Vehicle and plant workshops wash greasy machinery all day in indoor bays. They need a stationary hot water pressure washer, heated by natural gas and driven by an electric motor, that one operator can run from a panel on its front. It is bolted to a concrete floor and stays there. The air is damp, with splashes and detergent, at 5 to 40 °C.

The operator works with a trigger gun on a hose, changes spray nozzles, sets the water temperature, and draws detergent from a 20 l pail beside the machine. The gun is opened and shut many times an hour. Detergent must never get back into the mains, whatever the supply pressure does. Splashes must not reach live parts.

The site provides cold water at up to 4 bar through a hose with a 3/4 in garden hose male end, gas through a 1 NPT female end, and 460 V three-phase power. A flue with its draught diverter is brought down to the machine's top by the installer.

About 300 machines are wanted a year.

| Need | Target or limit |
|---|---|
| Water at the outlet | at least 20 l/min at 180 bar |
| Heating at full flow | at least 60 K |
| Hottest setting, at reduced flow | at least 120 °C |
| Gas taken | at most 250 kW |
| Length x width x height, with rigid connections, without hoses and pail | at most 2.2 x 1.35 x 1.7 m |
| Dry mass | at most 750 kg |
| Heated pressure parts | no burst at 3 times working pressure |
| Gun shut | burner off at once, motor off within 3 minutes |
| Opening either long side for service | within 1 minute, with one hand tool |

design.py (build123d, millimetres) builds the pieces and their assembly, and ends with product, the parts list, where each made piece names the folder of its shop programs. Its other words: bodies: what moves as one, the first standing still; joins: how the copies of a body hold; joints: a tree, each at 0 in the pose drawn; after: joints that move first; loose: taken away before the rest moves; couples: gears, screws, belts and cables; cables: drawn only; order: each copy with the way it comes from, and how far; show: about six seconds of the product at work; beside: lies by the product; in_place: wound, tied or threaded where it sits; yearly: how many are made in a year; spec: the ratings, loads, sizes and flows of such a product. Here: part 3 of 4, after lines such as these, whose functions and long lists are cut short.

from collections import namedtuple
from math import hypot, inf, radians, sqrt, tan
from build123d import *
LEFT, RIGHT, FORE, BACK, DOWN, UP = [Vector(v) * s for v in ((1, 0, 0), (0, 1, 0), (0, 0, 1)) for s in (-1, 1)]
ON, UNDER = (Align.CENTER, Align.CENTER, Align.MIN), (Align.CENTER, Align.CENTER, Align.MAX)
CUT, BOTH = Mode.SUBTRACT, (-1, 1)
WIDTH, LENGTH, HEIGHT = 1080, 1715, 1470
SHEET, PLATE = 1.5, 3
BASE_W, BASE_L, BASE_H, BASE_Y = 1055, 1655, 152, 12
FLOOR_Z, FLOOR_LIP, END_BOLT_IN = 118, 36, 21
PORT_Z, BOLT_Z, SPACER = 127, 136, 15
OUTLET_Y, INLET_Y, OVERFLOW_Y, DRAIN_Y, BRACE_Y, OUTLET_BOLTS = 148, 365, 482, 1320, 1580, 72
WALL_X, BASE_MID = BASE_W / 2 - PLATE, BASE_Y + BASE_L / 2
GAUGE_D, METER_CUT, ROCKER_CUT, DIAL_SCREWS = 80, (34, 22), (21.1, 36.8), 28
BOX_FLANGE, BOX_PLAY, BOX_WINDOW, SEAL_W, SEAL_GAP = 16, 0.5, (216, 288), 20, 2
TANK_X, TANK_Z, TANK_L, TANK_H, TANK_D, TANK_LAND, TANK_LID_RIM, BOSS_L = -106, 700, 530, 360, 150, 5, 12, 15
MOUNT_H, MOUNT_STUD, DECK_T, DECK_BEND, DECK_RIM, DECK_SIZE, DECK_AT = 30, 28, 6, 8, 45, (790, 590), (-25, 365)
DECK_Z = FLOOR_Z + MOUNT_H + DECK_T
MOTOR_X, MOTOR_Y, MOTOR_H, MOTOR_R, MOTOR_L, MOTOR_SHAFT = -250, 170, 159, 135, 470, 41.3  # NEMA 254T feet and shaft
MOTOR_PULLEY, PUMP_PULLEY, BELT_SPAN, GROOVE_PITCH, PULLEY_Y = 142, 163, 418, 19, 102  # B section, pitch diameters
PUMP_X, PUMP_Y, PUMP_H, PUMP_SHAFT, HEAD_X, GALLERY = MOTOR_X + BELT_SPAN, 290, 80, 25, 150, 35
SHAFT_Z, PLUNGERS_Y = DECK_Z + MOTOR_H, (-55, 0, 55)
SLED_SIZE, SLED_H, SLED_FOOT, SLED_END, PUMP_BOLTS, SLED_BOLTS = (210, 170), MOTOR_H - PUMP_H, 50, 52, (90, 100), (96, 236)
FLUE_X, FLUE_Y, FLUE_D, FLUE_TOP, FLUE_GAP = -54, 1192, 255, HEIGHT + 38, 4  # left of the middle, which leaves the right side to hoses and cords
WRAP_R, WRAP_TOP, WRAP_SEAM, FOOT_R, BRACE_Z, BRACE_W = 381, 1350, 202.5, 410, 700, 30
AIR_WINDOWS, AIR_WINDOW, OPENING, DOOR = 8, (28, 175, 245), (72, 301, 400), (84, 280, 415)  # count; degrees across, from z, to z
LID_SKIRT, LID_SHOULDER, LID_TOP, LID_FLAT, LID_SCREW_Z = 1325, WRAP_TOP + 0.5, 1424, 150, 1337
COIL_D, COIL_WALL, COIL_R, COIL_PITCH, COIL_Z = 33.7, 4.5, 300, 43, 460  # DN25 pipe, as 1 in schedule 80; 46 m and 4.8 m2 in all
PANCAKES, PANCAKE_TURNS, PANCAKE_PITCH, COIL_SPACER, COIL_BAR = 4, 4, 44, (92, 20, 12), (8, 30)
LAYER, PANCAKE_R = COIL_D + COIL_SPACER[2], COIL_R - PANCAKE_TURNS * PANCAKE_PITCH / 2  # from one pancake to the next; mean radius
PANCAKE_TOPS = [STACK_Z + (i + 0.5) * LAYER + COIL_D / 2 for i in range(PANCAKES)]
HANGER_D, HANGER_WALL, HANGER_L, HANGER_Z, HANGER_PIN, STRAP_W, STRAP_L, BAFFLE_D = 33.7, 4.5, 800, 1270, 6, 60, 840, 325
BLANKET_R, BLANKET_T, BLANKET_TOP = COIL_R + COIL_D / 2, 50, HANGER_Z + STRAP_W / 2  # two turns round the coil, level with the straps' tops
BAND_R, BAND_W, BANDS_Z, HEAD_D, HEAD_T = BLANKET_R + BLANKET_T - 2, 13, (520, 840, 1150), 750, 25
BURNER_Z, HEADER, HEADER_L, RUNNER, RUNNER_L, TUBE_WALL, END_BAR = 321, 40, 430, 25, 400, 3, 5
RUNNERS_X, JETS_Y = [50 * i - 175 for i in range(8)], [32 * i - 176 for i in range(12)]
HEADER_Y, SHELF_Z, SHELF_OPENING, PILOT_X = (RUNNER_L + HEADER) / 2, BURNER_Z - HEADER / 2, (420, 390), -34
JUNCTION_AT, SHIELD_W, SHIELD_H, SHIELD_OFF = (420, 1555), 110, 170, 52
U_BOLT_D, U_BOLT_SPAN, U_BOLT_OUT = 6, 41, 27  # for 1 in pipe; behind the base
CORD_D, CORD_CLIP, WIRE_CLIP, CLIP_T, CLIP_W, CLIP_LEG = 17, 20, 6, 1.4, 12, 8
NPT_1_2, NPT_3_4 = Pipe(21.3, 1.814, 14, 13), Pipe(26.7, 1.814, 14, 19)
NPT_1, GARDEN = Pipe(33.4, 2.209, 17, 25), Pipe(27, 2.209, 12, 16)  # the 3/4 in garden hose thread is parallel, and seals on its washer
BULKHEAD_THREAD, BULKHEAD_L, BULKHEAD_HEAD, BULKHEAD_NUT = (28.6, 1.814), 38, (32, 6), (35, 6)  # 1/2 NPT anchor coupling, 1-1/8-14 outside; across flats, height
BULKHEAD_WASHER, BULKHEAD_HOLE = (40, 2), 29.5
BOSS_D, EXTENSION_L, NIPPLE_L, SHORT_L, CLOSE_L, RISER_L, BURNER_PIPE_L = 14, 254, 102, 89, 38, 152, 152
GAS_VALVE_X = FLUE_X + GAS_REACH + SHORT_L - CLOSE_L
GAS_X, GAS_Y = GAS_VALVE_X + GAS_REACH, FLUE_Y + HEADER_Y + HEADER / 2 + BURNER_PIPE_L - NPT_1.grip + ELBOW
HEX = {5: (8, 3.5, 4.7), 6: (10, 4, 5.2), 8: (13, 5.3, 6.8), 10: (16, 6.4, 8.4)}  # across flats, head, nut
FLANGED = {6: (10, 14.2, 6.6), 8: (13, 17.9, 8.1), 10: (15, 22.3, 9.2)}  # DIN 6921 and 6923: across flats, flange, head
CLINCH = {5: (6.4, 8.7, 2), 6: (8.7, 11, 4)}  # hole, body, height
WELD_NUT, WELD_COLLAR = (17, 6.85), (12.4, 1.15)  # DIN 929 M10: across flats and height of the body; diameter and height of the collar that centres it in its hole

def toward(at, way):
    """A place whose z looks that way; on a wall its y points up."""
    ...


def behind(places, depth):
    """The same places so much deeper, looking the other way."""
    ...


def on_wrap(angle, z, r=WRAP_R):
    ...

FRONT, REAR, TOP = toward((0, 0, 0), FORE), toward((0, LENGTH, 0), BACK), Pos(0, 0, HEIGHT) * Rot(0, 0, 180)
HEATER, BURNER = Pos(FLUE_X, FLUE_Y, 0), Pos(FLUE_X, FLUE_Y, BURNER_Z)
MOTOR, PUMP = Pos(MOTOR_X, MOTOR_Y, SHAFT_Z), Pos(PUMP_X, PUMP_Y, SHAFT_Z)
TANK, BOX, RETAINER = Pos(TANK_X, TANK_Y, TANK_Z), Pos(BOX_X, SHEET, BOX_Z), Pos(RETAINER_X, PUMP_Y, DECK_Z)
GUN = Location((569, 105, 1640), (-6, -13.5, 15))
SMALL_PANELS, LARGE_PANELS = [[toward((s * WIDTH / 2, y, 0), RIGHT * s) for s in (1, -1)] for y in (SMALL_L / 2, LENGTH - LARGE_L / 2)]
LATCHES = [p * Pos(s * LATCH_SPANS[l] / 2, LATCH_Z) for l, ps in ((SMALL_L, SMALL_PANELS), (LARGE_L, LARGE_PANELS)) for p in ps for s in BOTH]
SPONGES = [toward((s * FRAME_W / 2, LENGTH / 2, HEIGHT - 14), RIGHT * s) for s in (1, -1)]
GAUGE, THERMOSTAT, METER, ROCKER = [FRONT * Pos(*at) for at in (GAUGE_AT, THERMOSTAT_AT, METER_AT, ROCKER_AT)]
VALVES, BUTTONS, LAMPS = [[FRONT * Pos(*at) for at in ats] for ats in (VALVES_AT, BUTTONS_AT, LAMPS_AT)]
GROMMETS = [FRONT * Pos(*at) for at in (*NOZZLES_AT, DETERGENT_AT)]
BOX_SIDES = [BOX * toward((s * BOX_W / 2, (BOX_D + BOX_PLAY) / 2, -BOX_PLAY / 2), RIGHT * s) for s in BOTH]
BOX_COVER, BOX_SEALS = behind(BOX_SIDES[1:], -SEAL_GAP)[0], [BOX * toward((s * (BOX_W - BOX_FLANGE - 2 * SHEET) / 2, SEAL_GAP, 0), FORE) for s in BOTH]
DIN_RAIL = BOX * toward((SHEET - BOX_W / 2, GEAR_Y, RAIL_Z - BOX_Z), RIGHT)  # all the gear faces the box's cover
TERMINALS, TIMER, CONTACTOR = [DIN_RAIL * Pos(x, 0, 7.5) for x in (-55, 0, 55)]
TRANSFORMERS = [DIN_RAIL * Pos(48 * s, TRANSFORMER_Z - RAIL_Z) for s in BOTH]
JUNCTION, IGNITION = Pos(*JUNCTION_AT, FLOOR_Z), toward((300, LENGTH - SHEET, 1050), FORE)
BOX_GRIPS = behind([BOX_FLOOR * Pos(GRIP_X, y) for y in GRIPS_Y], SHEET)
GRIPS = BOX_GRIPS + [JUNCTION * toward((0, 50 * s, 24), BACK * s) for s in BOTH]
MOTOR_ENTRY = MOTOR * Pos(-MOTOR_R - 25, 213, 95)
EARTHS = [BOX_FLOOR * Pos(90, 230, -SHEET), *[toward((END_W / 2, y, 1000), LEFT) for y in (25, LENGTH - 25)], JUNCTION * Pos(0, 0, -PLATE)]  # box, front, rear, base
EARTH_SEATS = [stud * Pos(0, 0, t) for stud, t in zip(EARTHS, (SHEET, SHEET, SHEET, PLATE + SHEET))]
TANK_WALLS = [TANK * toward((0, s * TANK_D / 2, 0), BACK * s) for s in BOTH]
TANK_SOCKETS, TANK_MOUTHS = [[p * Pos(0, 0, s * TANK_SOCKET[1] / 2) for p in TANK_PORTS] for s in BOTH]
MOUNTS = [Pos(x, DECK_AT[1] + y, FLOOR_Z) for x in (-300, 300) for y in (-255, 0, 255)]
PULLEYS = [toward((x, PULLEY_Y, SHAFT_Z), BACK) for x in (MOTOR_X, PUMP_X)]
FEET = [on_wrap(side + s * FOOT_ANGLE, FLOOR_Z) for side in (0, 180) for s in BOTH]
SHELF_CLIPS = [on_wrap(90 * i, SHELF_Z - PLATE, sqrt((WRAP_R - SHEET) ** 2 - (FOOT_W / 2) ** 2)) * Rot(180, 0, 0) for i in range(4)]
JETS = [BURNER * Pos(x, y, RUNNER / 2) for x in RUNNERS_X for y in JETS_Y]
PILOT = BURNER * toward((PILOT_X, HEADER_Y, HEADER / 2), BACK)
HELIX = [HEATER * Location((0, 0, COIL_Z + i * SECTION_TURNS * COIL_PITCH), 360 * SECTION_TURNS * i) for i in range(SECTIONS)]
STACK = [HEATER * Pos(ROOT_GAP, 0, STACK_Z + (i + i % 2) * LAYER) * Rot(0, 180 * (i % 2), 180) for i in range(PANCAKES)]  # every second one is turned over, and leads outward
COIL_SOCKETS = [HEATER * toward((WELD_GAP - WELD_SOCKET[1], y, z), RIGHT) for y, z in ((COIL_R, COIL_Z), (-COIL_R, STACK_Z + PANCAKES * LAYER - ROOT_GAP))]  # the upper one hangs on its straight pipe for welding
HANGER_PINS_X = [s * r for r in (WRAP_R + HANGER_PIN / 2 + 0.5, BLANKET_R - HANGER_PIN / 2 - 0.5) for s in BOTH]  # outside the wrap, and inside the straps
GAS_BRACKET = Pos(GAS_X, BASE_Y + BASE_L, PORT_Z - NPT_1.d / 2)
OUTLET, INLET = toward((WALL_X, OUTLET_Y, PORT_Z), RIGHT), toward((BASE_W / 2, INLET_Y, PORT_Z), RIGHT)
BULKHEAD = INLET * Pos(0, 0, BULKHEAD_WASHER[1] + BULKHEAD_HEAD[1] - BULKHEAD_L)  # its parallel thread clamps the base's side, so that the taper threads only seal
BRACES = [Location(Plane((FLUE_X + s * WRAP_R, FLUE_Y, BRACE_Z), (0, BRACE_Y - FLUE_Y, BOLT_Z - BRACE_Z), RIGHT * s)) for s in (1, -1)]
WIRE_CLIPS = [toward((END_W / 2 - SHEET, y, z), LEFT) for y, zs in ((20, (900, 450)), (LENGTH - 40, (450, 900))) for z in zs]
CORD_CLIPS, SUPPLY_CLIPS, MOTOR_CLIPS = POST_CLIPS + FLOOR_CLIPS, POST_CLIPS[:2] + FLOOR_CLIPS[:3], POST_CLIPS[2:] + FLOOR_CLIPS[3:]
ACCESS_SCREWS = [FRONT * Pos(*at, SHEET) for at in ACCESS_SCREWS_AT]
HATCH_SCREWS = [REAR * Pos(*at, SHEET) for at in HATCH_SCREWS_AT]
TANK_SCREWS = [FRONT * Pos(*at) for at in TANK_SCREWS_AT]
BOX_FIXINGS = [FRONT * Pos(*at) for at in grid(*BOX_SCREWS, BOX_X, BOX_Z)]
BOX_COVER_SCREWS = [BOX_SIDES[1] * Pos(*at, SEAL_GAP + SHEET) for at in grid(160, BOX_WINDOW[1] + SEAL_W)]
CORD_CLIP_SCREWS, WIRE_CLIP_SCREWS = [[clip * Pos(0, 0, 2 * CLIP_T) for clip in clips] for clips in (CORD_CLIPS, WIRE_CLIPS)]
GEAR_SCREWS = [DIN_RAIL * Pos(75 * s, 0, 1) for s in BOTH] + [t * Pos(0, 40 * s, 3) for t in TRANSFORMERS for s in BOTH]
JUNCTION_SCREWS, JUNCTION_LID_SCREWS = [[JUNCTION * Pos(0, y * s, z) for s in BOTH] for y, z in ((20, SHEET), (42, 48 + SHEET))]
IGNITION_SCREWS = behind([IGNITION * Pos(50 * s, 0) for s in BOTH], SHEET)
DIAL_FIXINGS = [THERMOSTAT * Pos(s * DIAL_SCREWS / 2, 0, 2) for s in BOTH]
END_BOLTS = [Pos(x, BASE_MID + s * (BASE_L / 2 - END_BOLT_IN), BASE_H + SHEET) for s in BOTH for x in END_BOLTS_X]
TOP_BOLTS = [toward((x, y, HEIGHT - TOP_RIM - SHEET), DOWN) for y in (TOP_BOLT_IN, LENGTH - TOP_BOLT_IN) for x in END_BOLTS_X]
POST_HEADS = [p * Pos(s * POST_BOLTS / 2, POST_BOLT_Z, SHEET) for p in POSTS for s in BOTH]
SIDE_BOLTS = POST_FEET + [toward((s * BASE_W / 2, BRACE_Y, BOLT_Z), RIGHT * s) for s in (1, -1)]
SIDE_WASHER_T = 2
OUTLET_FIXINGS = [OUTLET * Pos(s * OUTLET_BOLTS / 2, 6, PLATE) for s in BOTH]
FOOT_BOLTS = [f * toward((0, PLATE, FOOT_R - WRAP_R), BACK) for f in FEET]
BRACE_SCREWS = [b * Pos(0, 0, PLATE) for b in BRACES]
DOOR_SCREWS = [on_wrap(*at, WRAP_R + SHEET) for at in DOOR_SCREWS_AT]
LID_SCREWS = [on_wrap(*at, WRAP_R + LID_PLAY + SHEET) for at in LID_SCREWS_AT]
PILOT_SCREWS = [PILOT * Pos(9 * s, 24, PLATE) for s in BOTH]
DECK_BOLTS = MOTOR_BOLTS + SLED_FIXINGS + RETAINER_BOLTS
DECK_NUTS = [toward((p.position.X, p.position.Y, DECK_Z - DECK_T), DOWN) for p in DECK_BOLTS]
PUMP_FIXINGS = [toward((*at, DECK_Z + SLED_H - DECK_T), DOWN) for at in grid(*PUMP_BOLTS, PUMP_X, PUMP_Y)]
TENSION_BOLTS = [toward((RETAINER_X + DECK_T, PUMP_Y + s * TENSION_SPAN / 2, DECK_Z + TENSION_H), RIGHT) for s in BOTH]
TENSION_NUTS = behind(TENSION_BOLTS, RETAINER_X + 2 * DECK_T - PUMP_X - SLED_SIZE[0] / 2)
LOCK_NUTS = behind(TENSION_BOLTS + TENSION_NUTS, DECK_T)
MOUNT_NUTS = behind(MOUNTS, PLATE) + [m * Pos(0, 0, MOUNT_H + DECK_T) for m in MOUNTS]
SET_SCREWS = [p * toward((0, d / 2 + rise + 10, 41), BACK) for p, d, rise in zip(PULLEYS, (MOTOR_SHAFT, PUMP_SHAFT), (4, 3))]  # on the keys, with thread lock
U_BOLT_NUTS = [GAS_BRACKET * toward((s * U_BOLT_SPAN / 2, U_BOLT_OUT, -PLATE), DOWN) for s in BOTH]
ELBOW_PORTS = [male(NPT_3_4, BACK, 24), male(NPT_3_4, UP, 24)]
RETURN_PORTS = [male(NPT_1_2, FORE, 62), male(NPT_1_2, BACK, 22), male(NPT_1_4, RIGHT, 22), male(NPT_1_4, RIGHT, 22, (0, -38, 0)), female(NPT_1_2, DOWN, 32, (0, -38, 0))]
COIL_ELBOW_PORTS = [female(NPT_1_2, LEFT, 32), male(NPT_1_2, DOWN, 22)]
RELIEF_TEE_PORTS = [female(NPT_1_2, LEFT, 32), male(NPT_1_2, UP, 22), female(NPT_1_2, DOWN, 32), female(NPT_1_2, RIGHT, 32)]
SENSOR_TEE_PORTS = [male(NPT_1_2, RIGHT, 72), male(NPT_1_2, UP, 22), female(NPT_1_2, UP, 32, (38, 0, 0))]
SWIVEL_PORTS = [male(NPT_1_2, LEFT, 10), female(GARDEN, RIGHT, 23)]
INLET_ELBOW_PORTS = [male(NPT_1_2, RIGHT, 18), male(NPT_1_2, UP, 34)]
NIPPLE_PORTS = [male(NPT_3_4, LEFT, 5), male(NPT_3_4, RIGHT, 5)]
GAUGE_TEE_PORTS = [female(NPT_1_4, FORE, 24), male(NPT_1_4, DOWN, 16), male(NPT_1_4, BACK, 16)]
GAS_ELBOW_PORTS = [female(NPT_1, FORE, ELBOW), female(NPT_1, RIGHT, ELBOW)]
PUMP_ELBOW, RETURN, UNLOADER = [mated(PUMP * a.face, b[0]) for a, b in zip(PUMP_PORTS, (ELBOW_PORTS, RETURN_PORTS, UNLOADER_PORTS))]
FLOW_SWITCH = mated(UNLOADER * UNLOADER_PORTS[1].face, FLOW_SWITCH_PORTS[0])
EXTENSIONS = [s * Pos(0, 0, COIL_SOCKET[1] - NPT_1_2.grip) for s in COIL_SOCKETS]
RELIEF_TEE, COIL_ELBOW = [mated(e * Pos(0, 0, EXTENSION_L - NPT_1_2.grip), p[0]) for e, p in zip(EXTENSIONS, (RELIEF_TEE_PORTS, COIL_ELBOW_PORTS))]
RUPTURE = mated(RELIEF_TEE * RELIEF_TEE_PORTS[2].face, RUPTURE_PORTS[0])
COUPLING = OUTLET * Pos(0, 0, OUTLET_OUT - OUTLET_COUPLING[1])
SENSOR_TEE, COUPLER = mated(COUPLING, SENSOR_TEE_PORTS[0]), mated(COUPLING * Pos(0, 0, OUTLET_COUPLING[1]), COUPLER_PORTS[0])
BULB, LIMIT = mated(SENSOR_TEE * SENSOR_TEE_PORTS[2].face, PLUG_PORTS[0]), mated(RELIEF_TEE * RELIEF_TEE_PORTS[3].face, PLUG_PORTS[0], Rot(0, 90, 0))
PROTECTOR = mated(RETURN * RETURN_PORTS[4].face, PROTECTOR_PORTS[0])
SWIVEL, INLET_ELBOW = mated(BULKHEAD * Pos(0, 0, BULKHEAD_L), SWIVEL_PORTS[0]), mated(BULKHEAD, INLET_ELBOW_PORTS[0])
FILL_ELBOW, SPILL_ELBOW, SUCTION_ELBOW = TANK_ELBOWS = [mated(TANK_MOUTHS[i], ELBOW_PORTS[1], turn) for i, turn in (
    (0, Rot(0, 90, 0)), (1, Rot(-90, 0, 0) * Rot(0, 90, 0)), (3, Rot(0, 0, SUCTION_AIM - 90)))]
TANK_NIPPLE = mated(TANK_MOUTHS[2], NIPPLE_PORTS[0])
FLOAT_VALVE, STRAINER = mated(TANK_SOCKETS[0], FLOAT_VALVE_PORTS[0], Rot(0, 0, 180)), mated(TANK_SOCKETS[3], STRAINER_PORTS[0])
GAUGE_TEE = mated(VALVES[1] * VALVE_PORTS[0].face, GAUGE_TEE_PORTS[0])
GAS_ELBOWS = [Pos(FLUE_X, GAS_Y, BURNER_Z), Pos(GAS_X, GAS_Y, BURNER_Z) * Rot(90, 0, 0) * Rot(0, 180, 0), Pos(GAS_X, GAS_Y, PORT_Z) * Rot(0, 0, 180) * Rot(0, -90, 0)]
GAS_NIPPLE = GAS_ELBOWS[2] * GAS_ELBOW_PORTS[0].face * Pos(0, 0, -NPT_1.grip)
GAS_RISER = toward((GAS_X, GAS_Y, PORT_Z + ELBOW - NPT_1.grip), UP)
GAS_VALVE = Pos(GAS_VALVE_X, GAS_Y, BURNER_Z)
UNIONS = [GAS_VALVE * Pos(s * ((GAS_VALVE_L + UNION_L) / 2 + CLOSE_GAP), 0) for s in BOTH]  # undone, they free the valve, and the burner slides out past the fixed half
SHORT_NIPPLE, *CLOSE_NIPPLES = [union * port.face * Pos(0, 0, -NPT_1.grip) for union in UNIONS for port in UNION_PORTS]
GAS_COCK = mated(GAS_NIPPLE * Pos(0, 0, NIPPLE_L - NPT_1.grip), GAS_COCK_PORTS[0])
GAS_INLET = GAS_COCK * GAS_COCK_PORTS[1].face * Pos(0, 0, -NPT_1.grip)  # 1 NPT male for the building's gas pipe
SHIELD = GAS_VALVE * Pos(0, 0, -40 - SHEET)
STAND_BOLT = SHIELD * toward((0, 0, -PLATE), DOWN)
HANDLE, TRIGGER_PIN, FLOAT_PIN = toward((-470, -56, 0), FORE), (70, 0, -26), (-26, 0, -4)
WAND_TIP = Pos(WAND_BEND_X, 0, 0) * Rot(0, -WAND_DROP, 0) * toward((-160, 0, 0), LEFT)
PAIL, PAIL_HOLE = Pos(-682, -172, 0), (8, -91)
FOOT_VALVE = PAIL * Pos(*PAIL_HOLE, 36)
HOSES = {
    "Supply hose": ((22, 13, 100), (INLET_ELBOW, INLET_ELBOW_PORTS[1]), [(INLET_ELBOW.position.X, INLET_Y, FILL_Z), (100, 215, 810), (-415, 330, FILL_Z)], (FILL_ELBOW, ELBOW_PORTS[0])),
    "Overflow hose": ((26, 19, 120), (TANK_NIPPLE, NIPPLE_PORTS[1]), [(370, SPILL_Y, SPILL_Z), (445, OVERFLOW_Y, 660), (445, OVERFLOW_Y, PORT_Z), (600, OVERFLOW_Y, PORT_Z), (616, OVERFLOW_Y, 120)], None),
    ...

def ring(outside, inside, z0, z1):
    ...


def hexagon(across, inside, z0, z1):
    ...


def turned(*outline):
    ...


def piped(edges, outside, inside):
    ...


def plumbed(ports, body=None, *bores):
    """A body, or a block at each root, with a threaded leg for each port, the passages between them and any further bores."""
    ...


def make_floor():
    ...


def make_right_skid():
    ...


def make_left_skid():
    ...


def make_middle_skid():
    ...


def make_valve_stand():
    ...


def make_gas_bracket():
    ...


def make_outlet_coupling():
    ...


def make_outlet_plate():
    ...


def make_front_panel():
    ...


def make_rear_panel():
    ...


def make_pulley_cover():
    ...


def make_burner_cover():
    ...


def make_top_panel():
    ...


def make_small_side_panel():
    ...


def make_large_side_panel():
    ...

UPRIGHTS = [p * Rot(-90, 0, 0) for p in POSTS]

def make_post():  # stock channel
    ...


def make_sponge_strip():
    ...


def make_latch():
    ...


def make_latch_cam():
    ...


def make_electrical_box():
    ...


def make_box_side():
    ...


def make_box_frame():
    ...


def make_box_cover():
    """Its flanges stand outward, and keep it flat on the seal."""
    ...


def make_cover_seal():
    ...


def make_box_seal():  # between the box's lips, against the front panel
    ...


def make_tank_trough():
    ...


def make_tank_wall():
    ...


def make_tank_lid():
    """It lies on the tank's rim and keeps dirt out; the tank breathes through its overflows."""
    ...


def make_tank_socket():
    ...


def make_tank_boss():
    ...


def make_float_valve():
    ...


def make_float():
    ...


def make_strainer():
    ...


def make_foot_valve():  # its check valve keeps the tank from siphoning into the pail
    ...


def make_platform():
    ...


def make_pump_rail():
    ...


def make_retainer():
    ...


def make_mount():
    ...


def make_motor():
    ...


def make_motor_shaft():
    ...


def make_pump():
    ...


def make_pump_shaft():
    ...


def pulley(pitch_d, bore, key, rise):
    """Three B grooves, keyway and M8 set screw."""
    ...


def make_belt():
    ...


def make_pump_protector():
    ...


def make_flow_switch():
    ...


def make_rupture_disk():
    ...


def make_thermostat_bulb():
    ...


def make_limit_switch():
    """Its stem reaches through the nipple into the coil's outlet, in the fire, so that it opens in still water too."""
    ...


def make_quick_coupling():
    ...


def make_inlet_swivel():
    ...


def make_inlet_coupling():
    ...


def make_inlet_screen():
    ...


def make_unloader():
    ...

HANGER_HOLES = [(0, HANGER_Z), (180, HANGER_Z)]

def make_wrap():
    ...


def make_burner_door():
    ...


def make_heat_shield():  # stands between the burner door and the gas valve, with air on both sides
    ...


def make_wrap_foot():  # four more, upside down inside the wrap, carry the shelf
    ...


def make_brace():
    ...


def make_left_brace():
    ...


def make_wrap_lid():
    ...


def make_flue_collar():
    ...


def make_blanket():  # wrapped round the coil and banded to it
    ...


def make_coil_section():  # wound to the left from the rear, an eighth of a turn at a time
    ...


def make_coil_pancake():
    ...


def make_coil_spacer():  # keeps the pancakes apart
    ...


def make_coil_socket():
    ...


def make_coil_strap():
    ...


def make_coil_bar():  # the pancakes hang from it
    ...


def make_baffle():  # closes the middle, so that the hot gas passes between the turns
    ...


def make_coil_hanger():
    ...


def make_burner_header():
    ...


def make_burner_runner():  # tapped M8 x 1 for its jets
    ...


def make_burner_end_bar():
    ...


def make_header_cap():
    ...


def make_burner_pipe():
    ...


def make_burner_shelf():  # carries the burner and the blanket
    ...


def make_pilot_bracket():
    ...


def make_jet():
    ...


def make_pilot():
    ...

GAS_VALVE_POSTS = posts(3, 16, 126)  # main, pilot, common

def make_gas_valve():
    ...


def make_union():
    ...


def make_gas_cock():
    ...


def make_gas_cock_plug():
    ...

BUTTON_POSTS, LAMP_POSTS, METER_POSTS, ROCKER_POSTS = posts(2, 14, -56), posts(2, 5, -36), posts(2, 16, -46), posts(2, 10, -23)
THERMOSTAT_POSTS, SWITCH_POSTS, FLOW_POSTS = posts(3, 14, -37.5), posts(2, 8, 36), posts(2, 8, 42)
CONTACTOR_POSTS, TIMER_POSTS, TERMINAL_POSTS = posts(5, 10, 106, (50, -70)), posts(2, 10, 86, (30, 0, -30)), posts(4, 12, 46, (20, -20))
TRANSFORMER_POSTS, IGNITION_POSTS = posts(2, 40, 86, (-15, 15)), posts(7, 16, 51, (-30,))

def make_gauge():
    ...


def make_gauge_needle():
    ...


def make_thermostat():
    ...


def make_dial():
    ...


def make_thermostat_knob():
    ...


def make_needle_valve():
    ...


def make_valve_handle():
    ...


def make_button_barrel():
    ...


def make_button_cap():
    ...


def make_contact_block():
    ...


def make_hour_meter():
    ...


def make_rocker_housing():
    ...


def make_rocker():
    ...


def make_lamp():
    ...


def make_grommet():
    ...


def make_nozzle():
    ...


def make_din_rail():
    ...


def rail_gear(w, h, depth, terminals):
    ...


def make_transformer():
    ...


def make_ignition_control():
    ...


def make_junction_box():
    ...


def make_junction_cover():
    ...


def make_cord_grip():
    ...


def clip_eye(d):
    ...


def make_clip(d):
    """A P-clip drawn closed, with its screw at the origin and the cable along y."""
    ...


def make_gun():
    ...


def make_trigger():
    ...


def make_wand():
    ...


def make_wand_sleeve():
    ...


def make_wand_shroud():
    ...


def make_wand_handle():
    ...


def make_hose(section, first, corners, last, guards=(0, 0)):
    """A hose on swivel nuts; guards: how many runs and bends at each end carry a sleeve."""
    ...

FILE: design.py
def make_pail():
    with BuildPart() as pail:
        ribs = [p for z in (72, 282, 322) for p in ((152, z - 7), (161, z), (152, z + 7))]
        add(turned((0, 0), (152, 0), *ribs, (152, 370), (146, 370), (146, 362), (0, 362), (0, 359), (149, 359), (149, 3), (0, 3)))
        with Locations((*PAIL_HOLE, 360)):
            Cylinder(18, 10, mode=CUT)
        with Locations(Rot(0, 0, -27) * Pos(0, 0, 302)):
            with Locations(toward((150, 0, 0), RIGHT), toward((-150, 0, 0), LEFT)):
                Cylinder(8, 22, align=ON)
            with BuildLine(mode=Mode.PRIVATE) as bail:
                ThreePointArc((166, 0), (0, -175, -105), (-166, 0))
            add(piped(bail.edges(), 5, 1))
    return pail.part


# ---------------------------------------------------------------- fasteners
def make_bolt(d, length):
    return ring(d, 0, -length, 0) + hexagon(HEX[d][0], 0, 0, HEX[d][1])


def make_nut(d):
    return hexagon(HEX[d][0], d, 0, HEX[d][2])


def make_weld_nut():
    return hexagon(WELD_NUT[0], 10, 0, WELD_NUT[1]) + ring(WELD_COLLAR[0], 10, -WELD_COLLAR[1], 0)

def flanged(d, inside, height):
    return ring(FLANGED[d][1], inside, 0, 1.5) + hexagon(FLANGED[d][0], inside, 0, height)

def make_flange_bolt(d, length):
    return ring(d, 0, -length, 0) + flanged(d, 0, FLANGED[d][2])


def make_u_bolt():
    r = U_BOLT_SPAN / 2
    z = NPT_1.d + U_BOLT_D / 2 - r
    with BuildPart() as bolt:
        with BuildLine(Plane.XZ):
            Line((-r, -15), (-r, z))
            ThreePointArc((-r, z), (0, z + r), (r, z))
            Line((r, z), (r, -15))
        with BuildSketch(Plane((-r, 0, -15))):
            Circle(U_BOLT_D / 2)
        sweep()
    return bolt.part


def make_screw(d, length, head, height, point=0):
    with BuildPart() as screw:
        add(turned((0, -length), (0.1 * d if point else 0.4 * d, -length), (d / 2, max(point, 0.5) - length), (d / 2, 0), (head / 2, 0), (head / 2, 0.45 * height), (0.3 * head, height), (0, height)))
        with Locations((0, 0, height)), PolarLocations(0, 2, 0, 180):
            Box(0.5 * head, 0.2 * d, height, mode=CUT)
    return screw.part


def make_clinch_nut(d):
    hole, body, height = CLINCH[d]
    return turned((d / 2, -0.9), (hole / 2, -0.9), (hole / 2, 0), (body / 2, 0), (body / 2, height), (d / 2, height))


# ---------------------------------------------------------------- wiring
def lead(d, colour, start, end, *via):
    """A lead from one post or gland to another, by way of points, and of clips, which it passes along their z."""
    def way(place):
        return (place * Pos(0, 0, 1)).position - place.position

    points = [p.position if isinstance(p, Location) else Vector(p) for p in (start, *via, end)]
    ways = [(way(p) * way(p).dot(b - a) if isinstance(p, Location) else b - a).normalized() for p, a, b in zip(via, points, points[2:])]
    return {"d": d, "finish": colour, "through": [["frame", p, w] for p, w in zip(points, [way(start), *ways, -way(end)])]}


def at_posts(place, terminals):
    return [place * t for t in terminals]


K, X, DELAY = at_posts(CONTACTOR, CONTACTOR_POSTS), at_posts(TERMINALS, TERMINAL_POSTS), at_posts(TIMER, TIMER_POSTS)
T120, T24 = [at_posts(t, TRANSFORMER_POSTS) for t in TRANSFORMERS]
START, STOP = [at_posts(b, BUTTON_POSTS) for b in BUTTONS]
VOLTS, RUNNING = [at_posts(lamp, LAMP_POSTS) for lamp in LAMPS]
HOURS, HEAT, STAT = at_posts(METER, METER_POSTS), at_posts(ROCKER, ROCKER_POSTS), at_posts(THERMOSTAT, THERMOSTAT_POSTS)
FLOW, CUT_OUT, SPARK, GAS = at_posts(FLOW_SWITCH, FLOW_POSTS), at_posts(LIMIT, SWITCH_POSTS), at_posts(IGNITION, IGNITION_POSTS), at_posts(GAS_VALVE, GAS_VALVE_POSTS)
CONTROL_GRIP, SUPPLY_GRIP, MOTOR_GRIP = behind(BOX_GRIPS, 12)
JUNCTION_OUT, JUNCTION_IN = [grip * Pos(0, 0, -12) for grip in GRIPS[3:]]
SPLICE_OUT, SPLICE_IN = behind(GRIPS[3:], 12)
BOX_STUD, FRONT_STUD, REAR_STUD, BASE_STUD = [stud * Pos(0, 0, 16) for stud in EARTHS]


def through_grip(i):
    return [(CONTROL_GRIP * Rot(0, 0, 60 * i) * Pos(4, 0, z)).position for z in (40, 0, -40)]


def clipped(clips, d, off=0, turn=0):
    """The way through these clips, so far off their middles."""
    return [clip * clip_eye(d) * Rot(0, turn, 0) * toward((0, 0, off), BACK) for clip in clips]


def supply_way(off, turn):
    """From under the box, down the post and along the floor, over the relief hose."""
    high, low, *floor = clipped(SUPPLY_CLIPS, CORD_CLIP, off, turn)
    step = Vector(0, 0, off).rotate(Axis.Y, turn)
    return [step + (440, 400, 985), step + (450, 690, 930), high, low, step + (455, 770, 190), *floor[:2], step + (470, DRAIN_Y, 175), floor[2]]


def rear_way(i):
    """A wire that is tied along the supply cord."""
    return supply_way(8.5, 20 * i - 20)


def through_door(x):
    return [(FLUE_X + x, FLUE_Y + WRAP_R + y, OPENING[2] - 20) for y in (30, -30)]


def up_rear(i):
    return [(465, 1640, 260 + 4 * i), *clipped(WIRE_CLIPS[2:], WIRE_CLIP, 1.5, 120 * i)]


MOTOR_WAY = clipped(MOTOR_CLIPS, CORD_CLIP)
CABLES = [
    # 460 V: the building's fused isolator feeds the junction box; the four cores are spliced there, and run to terminals, contactor, overload relay and motor
    lead(CORD_D, "black rubber", JUNCTION_IN, toward((JUNCTION_AT[0] - 50, LENGTH + 60, 0), UP), (JUNCTION_AT[0], LENGTH - 60, 137), (JUNCTION_AT[0], LENGTH, 125)),
    *[lead(5, "black plastic", SPLICE_IN, SPLICE_OUT, (JUNCTION * Pos(x, 0, 35)).position) for x in (-16, 0, 16)],
    lead(CORD_D, "black rubber", BOX_GRIPS[1] * Pos(0, 0, -12), JUNCTION_OUT, (405, 200, 985), *supply_way(-1.4, 0)),
    *[lead(5, "black plastic", a, b) for i in range(3) for a, b in ((SUPPLY_GRIP, X[4 + i]), (X[i], K[i]), (K[5 + i], MOTOR_GRIP))],
    lead(CORD_D, "black rubber", BOX_GRIPS[2] * Pos(0, 0, -12), MOTOR_ENTRY * Pos(0, 0, -10), (385, 260, 975), (400, 450, 950), (450, 700, 880), *MOTOR_WAY[:2], (420, 725, 160), *MOTOR_WAY[2:],
         (-460, 700, 190), (-470, 470, 500)),
    # Earth: base, box, motor, both ends, the 120 V neutral and the burner
    *[lead(5, "green plastic", a, b) for a, b in ((SPLICE_IN, BASE_STUD), (SPLICE_OUT, BASE_STUD), (SUPPLY_GRIP, BOX_STUD), (MOTOR_GRIP, BOX_STUD))],
    lead(2.5, "green plastic", X[3], BOX_STUD),
    lead(2.5, "green plastic", BOX_STUD, FRONT_STUD, *through_grip(0), (440, 40, 995)),
    lead(2.5, "green plastic", BOX_STUD, REAR_STUD, *through_grip(1), (410, 170, 965), *rear_way(0), *up_rear(0)),
    lead(2.5, "green plastic", SPARK[5], REAR_STUD),
    lead(2.5, "green silicone", SPARK[5], PILOT_SCREWS[0] * Pos(0, 0, 3.7), (FLUE_X + 70, 1640, 520), *through_door(12)),
    # 120 V: stop, timer and start feed the coil through the overload relay's contact; the contactor holds itself, and runs lamp and hour meter; two wires a clamp at most
    *[lead(2.5, "red plastic", a, b) for a, b in (
        (X[4], T120[2]), (X[5], T120[3]), (T120[0], STOP[0]), (STOP[1], DELAY[0]), (DELAY[1], START[0]), (START[0], K[3]), (START[1], K[8]), (K[8], K[4]),
        (T120[0], VOLTS[0]), (START[1], RUNNING[0]), (RUNNING[0], HOURS[0]), (K[4], DELAY[4]), (DELAY[4], T24[2]))],
    *[lead(2.5, "white plastic", a, b) for a, b in (
        (T120[1], X[7]), (X[7], K[9]), (K[9], DELAY[5]), (DELAY[5], T24[3]), (T120[1], VOLTS[1]), (VOLTS[1], RUNNING[1]), (RUNNING[1], HOURS[1]))],
    # 24 V: flow switch, burner switch, thermostat and limit switch in series to the ignition control; the timer watches the flow switch, burner on or off
    lead(CORD_D, "black plastic", BOX_GRIPS[0] * Pos(0, 0, -12), CONTROL_GRIP * Pos(0, 0, -42)),  # a sleeve, by which the grip clamps the six wires
    lead(2.5, "blue plastic", T24[0], FLOW[0], *through_grip(2), (340, 200, 930), (300, 540, 640)),
    lead(2.5, "blue plastic", DELAY[2], FLOW[1], *through_grip(3), (345, 200, 935), (330, 545, 640)),
    *[lead(2.5, "blue plastic", a, b) for a, b in ((DELAY[3], T24[1]), (DELAY[2], HEAT[0]))],
    lead(2.5, "blue plastic", HEAT[1], STAT[0], *through_grip(4), (200, 70, 1020), (165, 90, 1190)),
    lead(2.5, "blue plastic", STAT[2], CUT_OUT[0], (170, 80, 1185), (200, 85, 1010), (410, 170, 960), *rear_way(1), (400, 1490, 380)),
    lead(2.5, "blue plastic", CUT_OUT[1], SPARK[0], (400, 1540, 440), *up_rear(1)[1:]),
    lead(2.5, "white plastic", T24[1], SPARK[1], *through_grip(5), (415, 170, 962), *rear_way(2), *up_rear(2)),
    *[lead(2.5, "blue plastic", a, b) for a, b in zip(SPARK[2:5], GAS)],
    lead(5, "orange silicone", SPARK[6], PILOT * Pos(-22, 30, 6), (FLUE_X + 60, 1630, 520), *through_door(-12)),
    lead(1.5, "copper", STAT[1], BULB * Pos(0, 0, 10), (160, 70, 1190), (200, 55, 1010), (470, 30, 960), *clipped(WIRE_CLIPS[:2], WIRE_CLIP), (480, 110, 280)),  # capillary
]

if __name__ == "__main__":
    def copies(piece, places):
        return [place * piece for place in places]

    button_barrel, button_cap, contact_block, nozzle, transformer = make_button_barrel(), make_button_cap(), make_contact_block(), make_nozzle(), make_transformer()
    short_screw, m5_screw, m4_screw = make_screw(5, 8, 9.5, 3.7), make_screw(5, 12, 9.5, 3.7), make_screw(4, 8, 8, 3.1)
    small_tapper, large_tapper = make_screw(4.8, 9.5, 9.1, 4, 3.8), make_screw(6.3, 16, 12, 5.2, 5)
    assembly = Compound(children=[
        Pos(0, BASE_MID, FLOOR_Z - PLATE) * make_floor(),  # Floor-1
        Pos(BASE_W / 2, BASE_MID) * make_right_skid(),  # Right skid-1
        Pos(-BASE_W / 2, BASE_MID) * make_left_skid(),  # Left skid-1
        Pos(0, BASE_MID) * make_middle_skid(),  # Middle skid-1
        Pos(GAS_VALVE_X, GAS_Y, FLOOR_Z) * make_valve_stand(),  # Valve stand-1
        GAS_BRACKET * make_gas_bracket(),  # Gas bracket-1
        GAS_BRACKET * Pos(0, U_BOLT_OUT) * make_u_bolt(),  # U-bolt-1
        FRONT * make_front_panel(),  # Front panel-1
        REAR * make_rear_panel(),  # Rear panel-1
        TOP * make_top_panel(),  # Top panel-1
        FRONT * Pos(0, 0, SHEET) * make_pulley_cover(),  # Pulley cover-1
        REAR * Pos(0, 0, SHEET) * make_burner_cover(),  # Burner cover-1
        *copies(make_small_side_panel(), SMALL_PANELS),  # Small side panel
        *copies(make_large_side_panel(), LARGE_PANELS),  # Large side panel
        *copies(make_post(), UPRIGHTS),  # Post
        *copies(make_sponge_strip(), SPONGES),  # Sponge strip
        *copies(make_latch(), LATCHES),  # Latch barrel
        *copies(hexagon(24, 19, -SHEET - 4, -SHEET), LATCHES),  # Latch nut
        *copies(make_latch_cam(), LATCHES),  # Latch cam
        HEATER * make_wrap(),  # Wrap-1
        *copies(make_wrap_foot(), FEET),  # Wrap foot
        *copies(make_wrap_foot(), SHELF_CLIPS),  # Shelf clip
        HEATER * Pos(0, 0, SHELF_Z) * make_burner_shelf(),  # Burner shelf-1
        BRACES[0] * make_brace(),  # Brace-1
        BRACES[1] * make_left_brace(),  # Left brace-1
        HEATER * make_burner_door(),  # Burner door-1
        HEATER * make_wrap_lid(),  # Wrap lid-1
        HEATER * Pos(0, 0, LID_TOP + SHEET) * make_flue_collar(),  # Flue collar-1
        HEATER * make_blanket(),  # Insulation blanket-1
        *copies(ring(2 * BAND_R + 1, 2 * BAND_R, 0, BAND_W), [HEATER * Pos(0, 0, z) for z in BANDS_Z]),  # Blanket band
        HEATER * ring(HEAD_D, FLUE_D, BLANKET_TOP, BLANKET_TOP + HEAD_T),  # Head insulation-1
        *copies(make_coil_section(), HELIX),  # Coil section
        *copies(make_coil_pancake(), STACK),  # Coil pancake
        *copies(make_coil_spacer(), [HEATER * Pos(s * PANCAKE_R, 0, z) for z in PANCAKE_TOPS for s in BOTH]),  # Coil spacer
        *copies(make_coil_socket(), COIL_SOCKETS),  # Coil socket
        *copies(make_coil_strap(), [on_wrap(*at, COIL_R + COIL_D / 2) for at in HANGER_HOLES]),  # Coil strap
        HEATER * Pos(0, 0, PANCAKE_TOPS[-1] + COIL_SPACER[2]) * make_coil_bar(),  # Coil bar-1
        HEATER * Pos(0, 0, PANCAKE_TOPS[-1]) * make_baffle(),  # Baffle-1
        HEATER * Pos(0, 0, HANGER_Z) * make_coil_hanger(),  # Coil hanger-1
        *copies(ring(HANGER_PIN, HANGER_PIN - 2.4, -25, 25), [HEATER * Pos(x, 0, HANGER_Z) for x in HANGER_PINS_X]),  # Hanger pin
        BURNER * Pos(0, HEADER_Y) * make_burner_header(),  # Burner header-1
        *copies(make_burner_runner(), [BURNER * Pos(x, 0) * Rot(0, 0, 90) for x in RUNNERS_X]),  # Burner runner
        BURNER * Pos(0, -(RUNNER_L + END_BAR) / 2) * make_burner_end_bar(),  # Burner end bar-1
        *copies(make_header_cap(), [BURNER * Pos(s * (HEADER_L + END_BAR) / 2, HEADER_Y) * Rot(0, 0, 90) for s in BOTH]),  # Header cap
        BURNER * toward((0, HEADER_Y + HEADER / 2, 0), BACK) * make_burner_pipe(),  # Burner pipe-1
        PILOT * make_pilot_bracket(),  # Pilot bracket-1
        *copies(make_jet(), JETS),  # Burner jet
        PILOT * make_pilot(),  # Pilot igniter-1
        *copies(plumbed(GAS_ELBOW_PORTS, Sphere(24)), GAS_ELBOWS),  # Gas elbow
        *copies(make_union(), UNIONS),  # Gas union
        *copies(ring(NPT_1.d, NPT_1.bore, 0, CLOSE_L), CLOSE_NIPPLES),  # Close nipple
        SHORT_NIPPLE * ring(NPT_1.d, NPT_1.bore, 0, SHORT_L),  # Short nipple-1
        GAS_NIPPLE * ring(NPT_1.d, NPT_1.bore, 0, NIPPLE_L),  # Gas nipple-1
        GAS_INLET * ring(NPT_1.d, NPT_1.bore, 0, NIPPLE_L),  # Gas inlet-1
        GAS_RISER * ring(NPT_1.d, NPT_1.bore, 0, RISER_L),  # Gas riser-1
        GAS_VALVE * make_gas_valve(),  # Gas valve-1
        SHIELD * make_heat_shield(),  # Heat shield-1
        GAS_COCK * make_gas_cock(),  # Gas cock-1
        GAS_COCK * make_gas_cock_plug(),  # Gas cock plug-1
        IGNITION * make_ignition_control(),  # Ignition control-1

        Pos(*DECK_AT, DECK_Z - DECK_T) * make_platform(),  # Platform-1
        *copies(make_mount(), MOUNTS),  # Rubber mount
        Pos(PUMP_X, PUMP_Y, DECK_Z + SLED_H) * make_pump_rail(),  # Pump rail-1
        RETAINER * make_retainer(),  # Retainer-1
        MOTOR * make_motor(),  # Motor-1
        MOTOR * make_motor_shaft(),  # Motor shaft-1
        PUMP * make_pump(),  # Pump-1
        PUMP * make_pump_shaft(),  # Pump shaft-1
        PULLEYS[0] * pulley(MOTOR_PULLEY, MOTOR_SHAFT, 9.5, 4),  # Motor pulley-1
        PULLEYS[1] * pulley(PUMP_PULLEY, PUMP_SHAFT, 8, 3),  # Pump pulley-1
        *copies(make_belt(), [toward((MOTOR_X, PULLEY_Y + GROOVE_PITCH * i, SHAFT_Z), FORE) for i in (1, 0, -1)]),  # Belt
        PUMP_ELBOW * plumbed(ELBOW_PORTS),  # Pump elbow-1
        RETURN * plumbed(RETURN_PORTS),  # Return tee-1
        PROTECTOR * make_pump_protector(),  # Pump protector-1
        UNLOADER * make_unloader(),  # Unloader-1
        FLOW_SWITCH * make_flow_switch(),  # Flow switch-1
        *copies(ring(NPT_1_2.d, NPT_1_2.bore, 0, EXTENSION_L), EXTENSIONS),  # Coil nipple
        COIL_ELBOW * plumbed(COIL_ELBOW_PORTS),  # Coil elbow-1
        RELIEF_TEE * plumbed(RELIEF_TEE_PORTS),  # Relief tee-1
        RUPTURE * make_rupture_disk(),  # Rupture disk-1
        SENSOR_TEE * plumbed(SENSOR_TEE_PORTS),  # Sensor tee-1
        BULB * make_thermostat_bulb(),  # Thermostat bulb-1
        LIMIT * make_limit_switch(),  # Limit switch-1
        COUPLING * make_outlet_coupling(),  # Outlet coupling-1
        OUTLET * make_outlet_plate(),  # Outlet plate-1
        COUPLER * make_quick_coupling(),  # Quick coupling-1
        BULKHEAD * make_inlet_coupling(),  # Inlet coupling-1
        INLET * ring(BULKHEAD_WASHER[0], BULKHEAD_HOLE, 0, BULKHEAD_WASHER[1]),  # Inlet washer-1
        INLET * hexagon(BULKHEAD_NUT[0], BULKHEAD_THREAD[0], -PLATE - BULKHEAD_NUT[1], -PLATE),  # Inlet nut-1
        SWIVEL * make_inlet_swivel(),  # Inlet swivel-1
        SWIVEL * SWIVEL_PORTS[1].face * Pos(0, 0, -GARDEN.grip - 2) * make_inlet_screen(),  # Inlet screen-1
        INLET_ELBOW * plumbed(INLET_ELBOW_PORTS),  # Inlet elbow-1
        TANK * make_tank_trough(),  # Tank trough-1
        *copies(make_tank_wall(), TANK_WALLS),  # Tank wall
        TANK * Pos(0, 0, TANK_H / 2 + SHEET) * make_tank_lid(),  # Tank lid-1
        *copies(make_tank_socket(), TANK_SOCKETS),  # Tank socket
        *copies(make_tank_boss(), behind(TANK_SCREWS, SHEET)),  # Tank boss
        TANK_NIPPLE * plumbed(NIPPLE_PORTS, Box(4, 26, 26)),  # Tank nipple-1
        *copies(plumbed(ELBOW_PORTS), TANK_ELBOWS),  # Tank elbow
        FLOAT_VALVE * make_float_valve(),  # Float valve-1
        FLOAT_VALVE * Pos(FLOAT_PIN) * make_float(),  # Float-1
        STRAINER * make_strainer(),  # Strainer-1
        BOX * make_electrical_box(),  # Electrical box-1
        BOX_SIDES[0] * make_box_side(),  # Box side-1
        BOX_SIDES[1] * make_box_frame(),  # Box frame-1
        BOX_SIDES[1] * make_cover_seal(),  # Cover seal-1
        BOX_COVER * make_box_cover(),  # Box cover-1
        *copies(make_box_seal(), BOX_SEALS),  # Box seal
        DIN_RAIL * make_din_rail(),  # DIN rail-1
        CONTACTOR * rail_gear(55, 160, 100, CONTACTOR_POSTS),  # Contactor-1
        TIMER * rail_gear(23, 80, 80, TIMER_POSTS),  # Timer-1
        TERMINALS * rail_gear(50, 56, 40, TERMINAL_POSTS),  # Terminal block-1
        TRANSFORMERS[0] * transformer,  # Control transformer-1
        TRANSFORMERS[1] * transformer,  # Burner transformer-1
        *copies(ring(5, 0, 0, 16), EARTHS),  # Earth stud
        *copies(ring(10, 5.3, 0, 1), EARTH_SEATS),  # Toothed washer
        *copies(make_nut(5), [seat * Pos(0, 0, 1) for seat in EARTH_SEATS]),  # Earth nut
        *copies(make_cord_grip(), GRIPS + [MOTOR_ENTRY]),  # Cord grip
        *copies(hexagon(32, 26.7, -SHEET - 4, -SHEET), GRIPS),  # Grip nut
        JUNCTION * make_junction_box(),  # Junction box-1
        JUNCTION * make_junction_cover(),  # Junction cover-1
        *copies(make_clip(CORD_CLIP), CORD_CLIPS),  # Cord clip
        *copies(make_clip(WIRE_CLIP), WIRE_CLIPS),  # Wire clip
        GAUGE * make_gauge(),  # Gauge-1
        GAUGE * make_gauge_needle(),  # Gauge needle-1
        GAUGE * ring(76, 0, 4, 6),  # Gauge window-1
        GAUGE * ring(92, GAUGE_D, -10, -SHEET),  # Gauge ring-1
        GAUGE_TEE * plumbed(GAUGE_TEE_PORTS),  # Gauge tee-1
        THERMOSTAT * make_thermostat(),  # Thermostat-1
        THERMOSTAT * make_dial(),  # Thermostat dial-1
        THERMOSTAT * make_thermostat_knob(),  # Thermostat knob-1
        *copies(make_needle_valve(), VALVES),  # Needle valve
        *copies(hexagon(22, 16, 0, 6), VALVES),  # Valve nut
        *copies(make_valve_handle(), VALVES),  # Valve handle
        *copies(button_barrel, BUTTONS),  # Button barrel
        BUTTONS[0] * button_cap,  # Start button-1
        BUTTONS[1] * button_cap,  # Stop button-1
        BUTTONS[0] * contact_block,  # Start contact-1
        BUTTONS[1] * contact_block,  # Stop contact-1
        METER * make_hour_meter(),  # Hour meter-1
        ROCKER * make_rocker_housing(),  # Burner switch-1
        ROCKER * make_rocker(),  # Burner rocker-1
        *copies(make_lamp(), LAMPS),  # Lamp
        *copies(hexagon(15, 12, -SHEET - 3, -SHEET), LAMPS),  # Lamp nut
        *copies(make_grommet(), GROMMETS),  # Grommet
        GROMMETS[0] * nozzle,  # Red nozzle-1
        GROMMETS[1] * nozzle,  # Yellow nozzle-1
        GROMMETS[2] * nozzle,  # Green nozzle-1
        GROMMETS[3] * nozzle,  # White nozzle-1
        GUN * make_gun(),  # Spray gun-1
        GUN * Pos(TRIGGER_PIN) * make_trigger(),  # Trigger-1
        GUN * make_wand(),  # Wand-1
        GUN * make_wand_sleeve(),  # Wand sleeve-1
        GUN * WAND_TIP * make_wand_shroud(),  # Wand shroud-1
        GUN * HANDLE * make_wand_handle(),  # Wand handle-1
        make_hose(*HOSES["Supply hose"]),  # Supply hose-1
        make_hose(*HOSES["Overflow hose"]),  # Overflow hose-1
        make_hose(*HOSES["Left overflow hose"]),  # Left overflow hose-1
        make_hose(*HOSES["Suction hose"]),  # Suction hose-1
        make_hose(*HOSES["Bypass hose"]),  # Bypass hose-1
        make_hose(*HOSES["Coil feed hose"]),  # Coil feed hose-1
        make_hose(*HOSES["Hot water hose"]),  # Hot water hose-1
        make_hose(*HOSES["Relief hose"]),  # Relief hose-1
        make_hose(*HOSES["Steam feed hose"]),  # Steam feed hose-1
        make_hose(*HOSES["Gauge hose"]),  # Gauge hose-1
        make_hose(*HOSES["Steam return hose"]),  # Steam return hose-1
        make_hose(*HOSES["Detergent line"]),  # Detergent line-1
        make_hose(*HOSES["Detergent tube"]),  # Detergent tube-1
        FOOT_VALVE * make_foot_valve(),  # Foot valve-1
        make_hose(*HOSES["Pilot tube"]),  # Pilot tube-1
        make_hose(*HOSES["Pressure hose"]),  # Pressure hose-1
        PAIL * make_pail(),  # Pail-1
        *copies(short_screw, ACCESS_SCREWS + HATCH_SCREWS),  # Cover screw
        *copies(make_clinch_nut(5), behind(ACCESS_SCREWS + HATCH_SCREWS + BOX_FIXINGS, 2 * SHEET) + behind(BOX_COVER_SCREWS, 2 * SHEET + SEAL_GAP) + behind(CORD_CLIPS, PLATE)),  # Small clinch nut
        *copies(short_screw, TANK_SCREWS + BOX_FIXINGS),  # Front screw
        *copies(m5_screw, IGNITION_SCREWS + PILOT_SCREWS),  # Ignition screw
        *copies(m4_screw, DIAL_FIXINGS),  # Dial screw
        *copies(small_tapper, GEAR_SCREWS),  # Box screw
        *copies(m5_screw, BOX_COVER_SCREWS),  # Box cover screw
        *copies(short_screw, CORD_CLIP_SCREWS),  # Cord clip screw
        *copies(small_tapper, WIRE_CLIP_SCREWS),  # Wire clip screw
        *copies(m5_screw, JUNCTION_SCREWS),  # Junction screw
        *copies(make_nut(5), behind(JUNCTION_SCREWS, SHEET + PLATE)),  # Junction nut
        *copies(small_tapper, JUNCTION_LID_SCREWS),  # Junction cover screw
        *copies(large_tapper, LID_SCREWS + DOOR_SCREWS + BRACE_SCREWS),  # Wrap screw
        *copies(make_flange_bolt(6, 12), END_BOLTS + TOP_BOLTS),  # Panel bolt
        *copies(make_clinch_nut(6), behind(END_BOLTS, SHEET + PLATE) + behind(TOP_BOLTS, 2 * SHEET)),  # Large clinch nut
        *copies(make_bolt(6, 16), OUTLET_FIXINGS),  # Outlet bolt
        *copies(flanged(6, 6, 6), behind(OUTLET_FIXINGS, 2 * PLATE)),  # Outlet nut
        *copies(flanged(6, 6, 6), U_BOLT_NUTS),  # U-bolt nut
        *copies(make_bolt(8, 35), [p * Pos(0, 0, SIDE_WASHER_T) for p in SIDE_BOLTS]),  # Side bolt
        *copies(ring(16, 8.4, 0, SIDE_WASHER_T), SIDE_BOLTS[:4]),  # Post washer
        *copies(ring(24, 8.4, 0, SIDE_WASHER_T), SIDE_BOLTS[4:]),  # Brace washer
        *copies(ring(16, 8.4, 0, SPACER), behind(SIDE_BOLTS, PLATE)),  # Spacer
        *copies(flanged(8, 8, 8), behind(SIDE_BOLTS, 2 * PLATE + SPACER)),  # Side nut
        *copies(make_flange_bolt(8, 16), FOOT_BOLTS + POST_HEADS + [STAND_BOLT]),  # Frame bolt
        *copies(flanged(8, 8, 8), behind(FOOT_BOLTS, 2 * PLATE) + behind(POST_HEADS, SHEET + PLATE)),  # Frame nut
        *copies(flanged(10, 10, 10), MOUNT_NUTS),  # Mount nut

        *copies(make_flange_bolt(10, 20), PUMP_FIXINGS),  # Pump bolt
        *copies(make_flange_bolt(10, 25), DECK_BOLTS),  # Platform bolt
        *copies(make_weld_nut(), DECK_NUTS),  # Platform nut
        *copies(make_bolt(10, 100), TENSION_BOLTS),  # Tension bolt
        *copies(make_nut(10), TENSION_NUTS),  # Tension nut
        *copies(make_nut(10), LOCK_NUTS),  # Lock nut
        *copies(ring(8, 0, -10, 0) - hexagon(4, 0, -4, 0), SET_SCREWS),  # Set screw
    ])


# ---------------------------------------------------------------- the product
PAINT, STEEL, SHEET_STEEL, STAINLESS = "#e6e7e4 paint", "mild steel S235", "steel DC01", "stainless steel 304"


def named(piece, *numbers):
    """Copies of a piece: the first so many, or from and to."""
    return [f"{piece}-{i}" for i in range(numbers[0] if numbers[1:] else 1, numbers[-1] + 1)]


def thread(is_male, d, pitch, place, z0, z1):
    return {"male": is_male, "d": d, "pitch": pitch, "from": (place * Pos(0, 0, z0)).position, "to": (place * Pos(0, 0, z1)).position}


def port_threads(ports):
    return [thread(p.male, *p.size[:2], p.face, 0, p.size.grip if p.male else -p.size.grip - 2) for p in ports]


def end_threads(is_male, size, length, depth):
    return [thread(is_male, *size[:2], Pos(), *span) for span in ((length, length - depth), (0, depth))]


def made(material, finish, *names, threads=()):
    return {name: {"folder": name.lower().replace(" ", "_"), "material": material, "finish": finish, **({"threads": threads} if threads else {})} for name in names}


def bought(what, material, finish, grams=None, threads=(), **more):
    return {"bought": what, "material": material, "finish": finish, **({"grams": grams} if grams else {}), **({"threads": threads} if threads else {}), **more}


def brass(what, ports, *threads):
    return bought(what, "brass", "brass", threads=port_threads(ports) + list(threads))


def plated(what, ports):
    return bought(what, "steel", "zinc steel", threads=port_threads(ports))


def hose(name, what, finish="black rubber", material="rubber EPDM"):
    _, first, _, last, *_ = HOSES[name]
    threads = [thread(False, *port.size[:2], place * port.face, 0, port.size.grip) for place, port in filter(None, (first, last))]
    return {name: bought(what, material, finish, threads=threads, flexible=material != "aluminium")}


def put(names, way, travel=60):
    return {"put": [names] if isinstance(names, str) else names, "from": Vector(way), "travel": travel}


def guided(name, *moves):
    """A piece that comes in by several straight moves, listed from its place outward."""
    return {"put": [name], "path": list(moves)}


def singly(names, way, travel):
    return [put(name, way, travel) for name in names]


def fit(piece, places, travel=40, first=1, sign=1):
    """A step for each way from which these copies come, along their own axes."""
    ways = {}
    for i, place in enumerate(places, first):
        way = ((place * Pos(0, 0, sign)).position - place.position)
        ways.setdefault(tuple(round(c, 5) for c in way), []).append(f"{piece}-{i}")
    return [put(names, way, travel) for way, names in ways.items()]


def inward(place):
    return BACK if place.position.Y < LENGTH / 2 else FORE


def outward(place):
    return RIGHT if place.position.X > 0 else LEFT


def group(name, *steps):
    return {"group": name, "steps": list(steps)}


def hinge(name, on, place, span=None, **more):
    axis = (place * Pos(0, 0, 1)).position - place.position
    return {"name": name, "type": "hinge", "on": on, "moves": name, "at": place.position, "axis": axis, **({"range": span} if span else {}), **more}


def joined(how, piece, others):
    return [[other, piece, how] for other in others]


MOTOR_NAME, PUMP_NAME = "three-phase motor 11 kW 460 V 1750 rpm, NEMA 254T", "triplex plunger pump 22.7 l/min 207 bar at 1520 rpm, 25 mm shaft"
GUN_NAME, WAND_NAME = "trigger spray gun 310 bar 150 C with spring-shut ball valve, 3/8 in, 1/4 out", "variable pressure twin wand 1300 with needle valve"
GAUGE_NAME, STAT_NAME = "panel pressure gauge 80, 0 to 345 bar, 1/4 NPT back entry", "capillary thermostat 30-150 C, 16 A"
BUTTON_NAME, ROCKER_NAME = "industrial push button 22 mm, momentary, with contact block 10 A 120 V", "snap-in rocker switch, cut-out 36.8 x 21.1, 1-pole, 16 A"
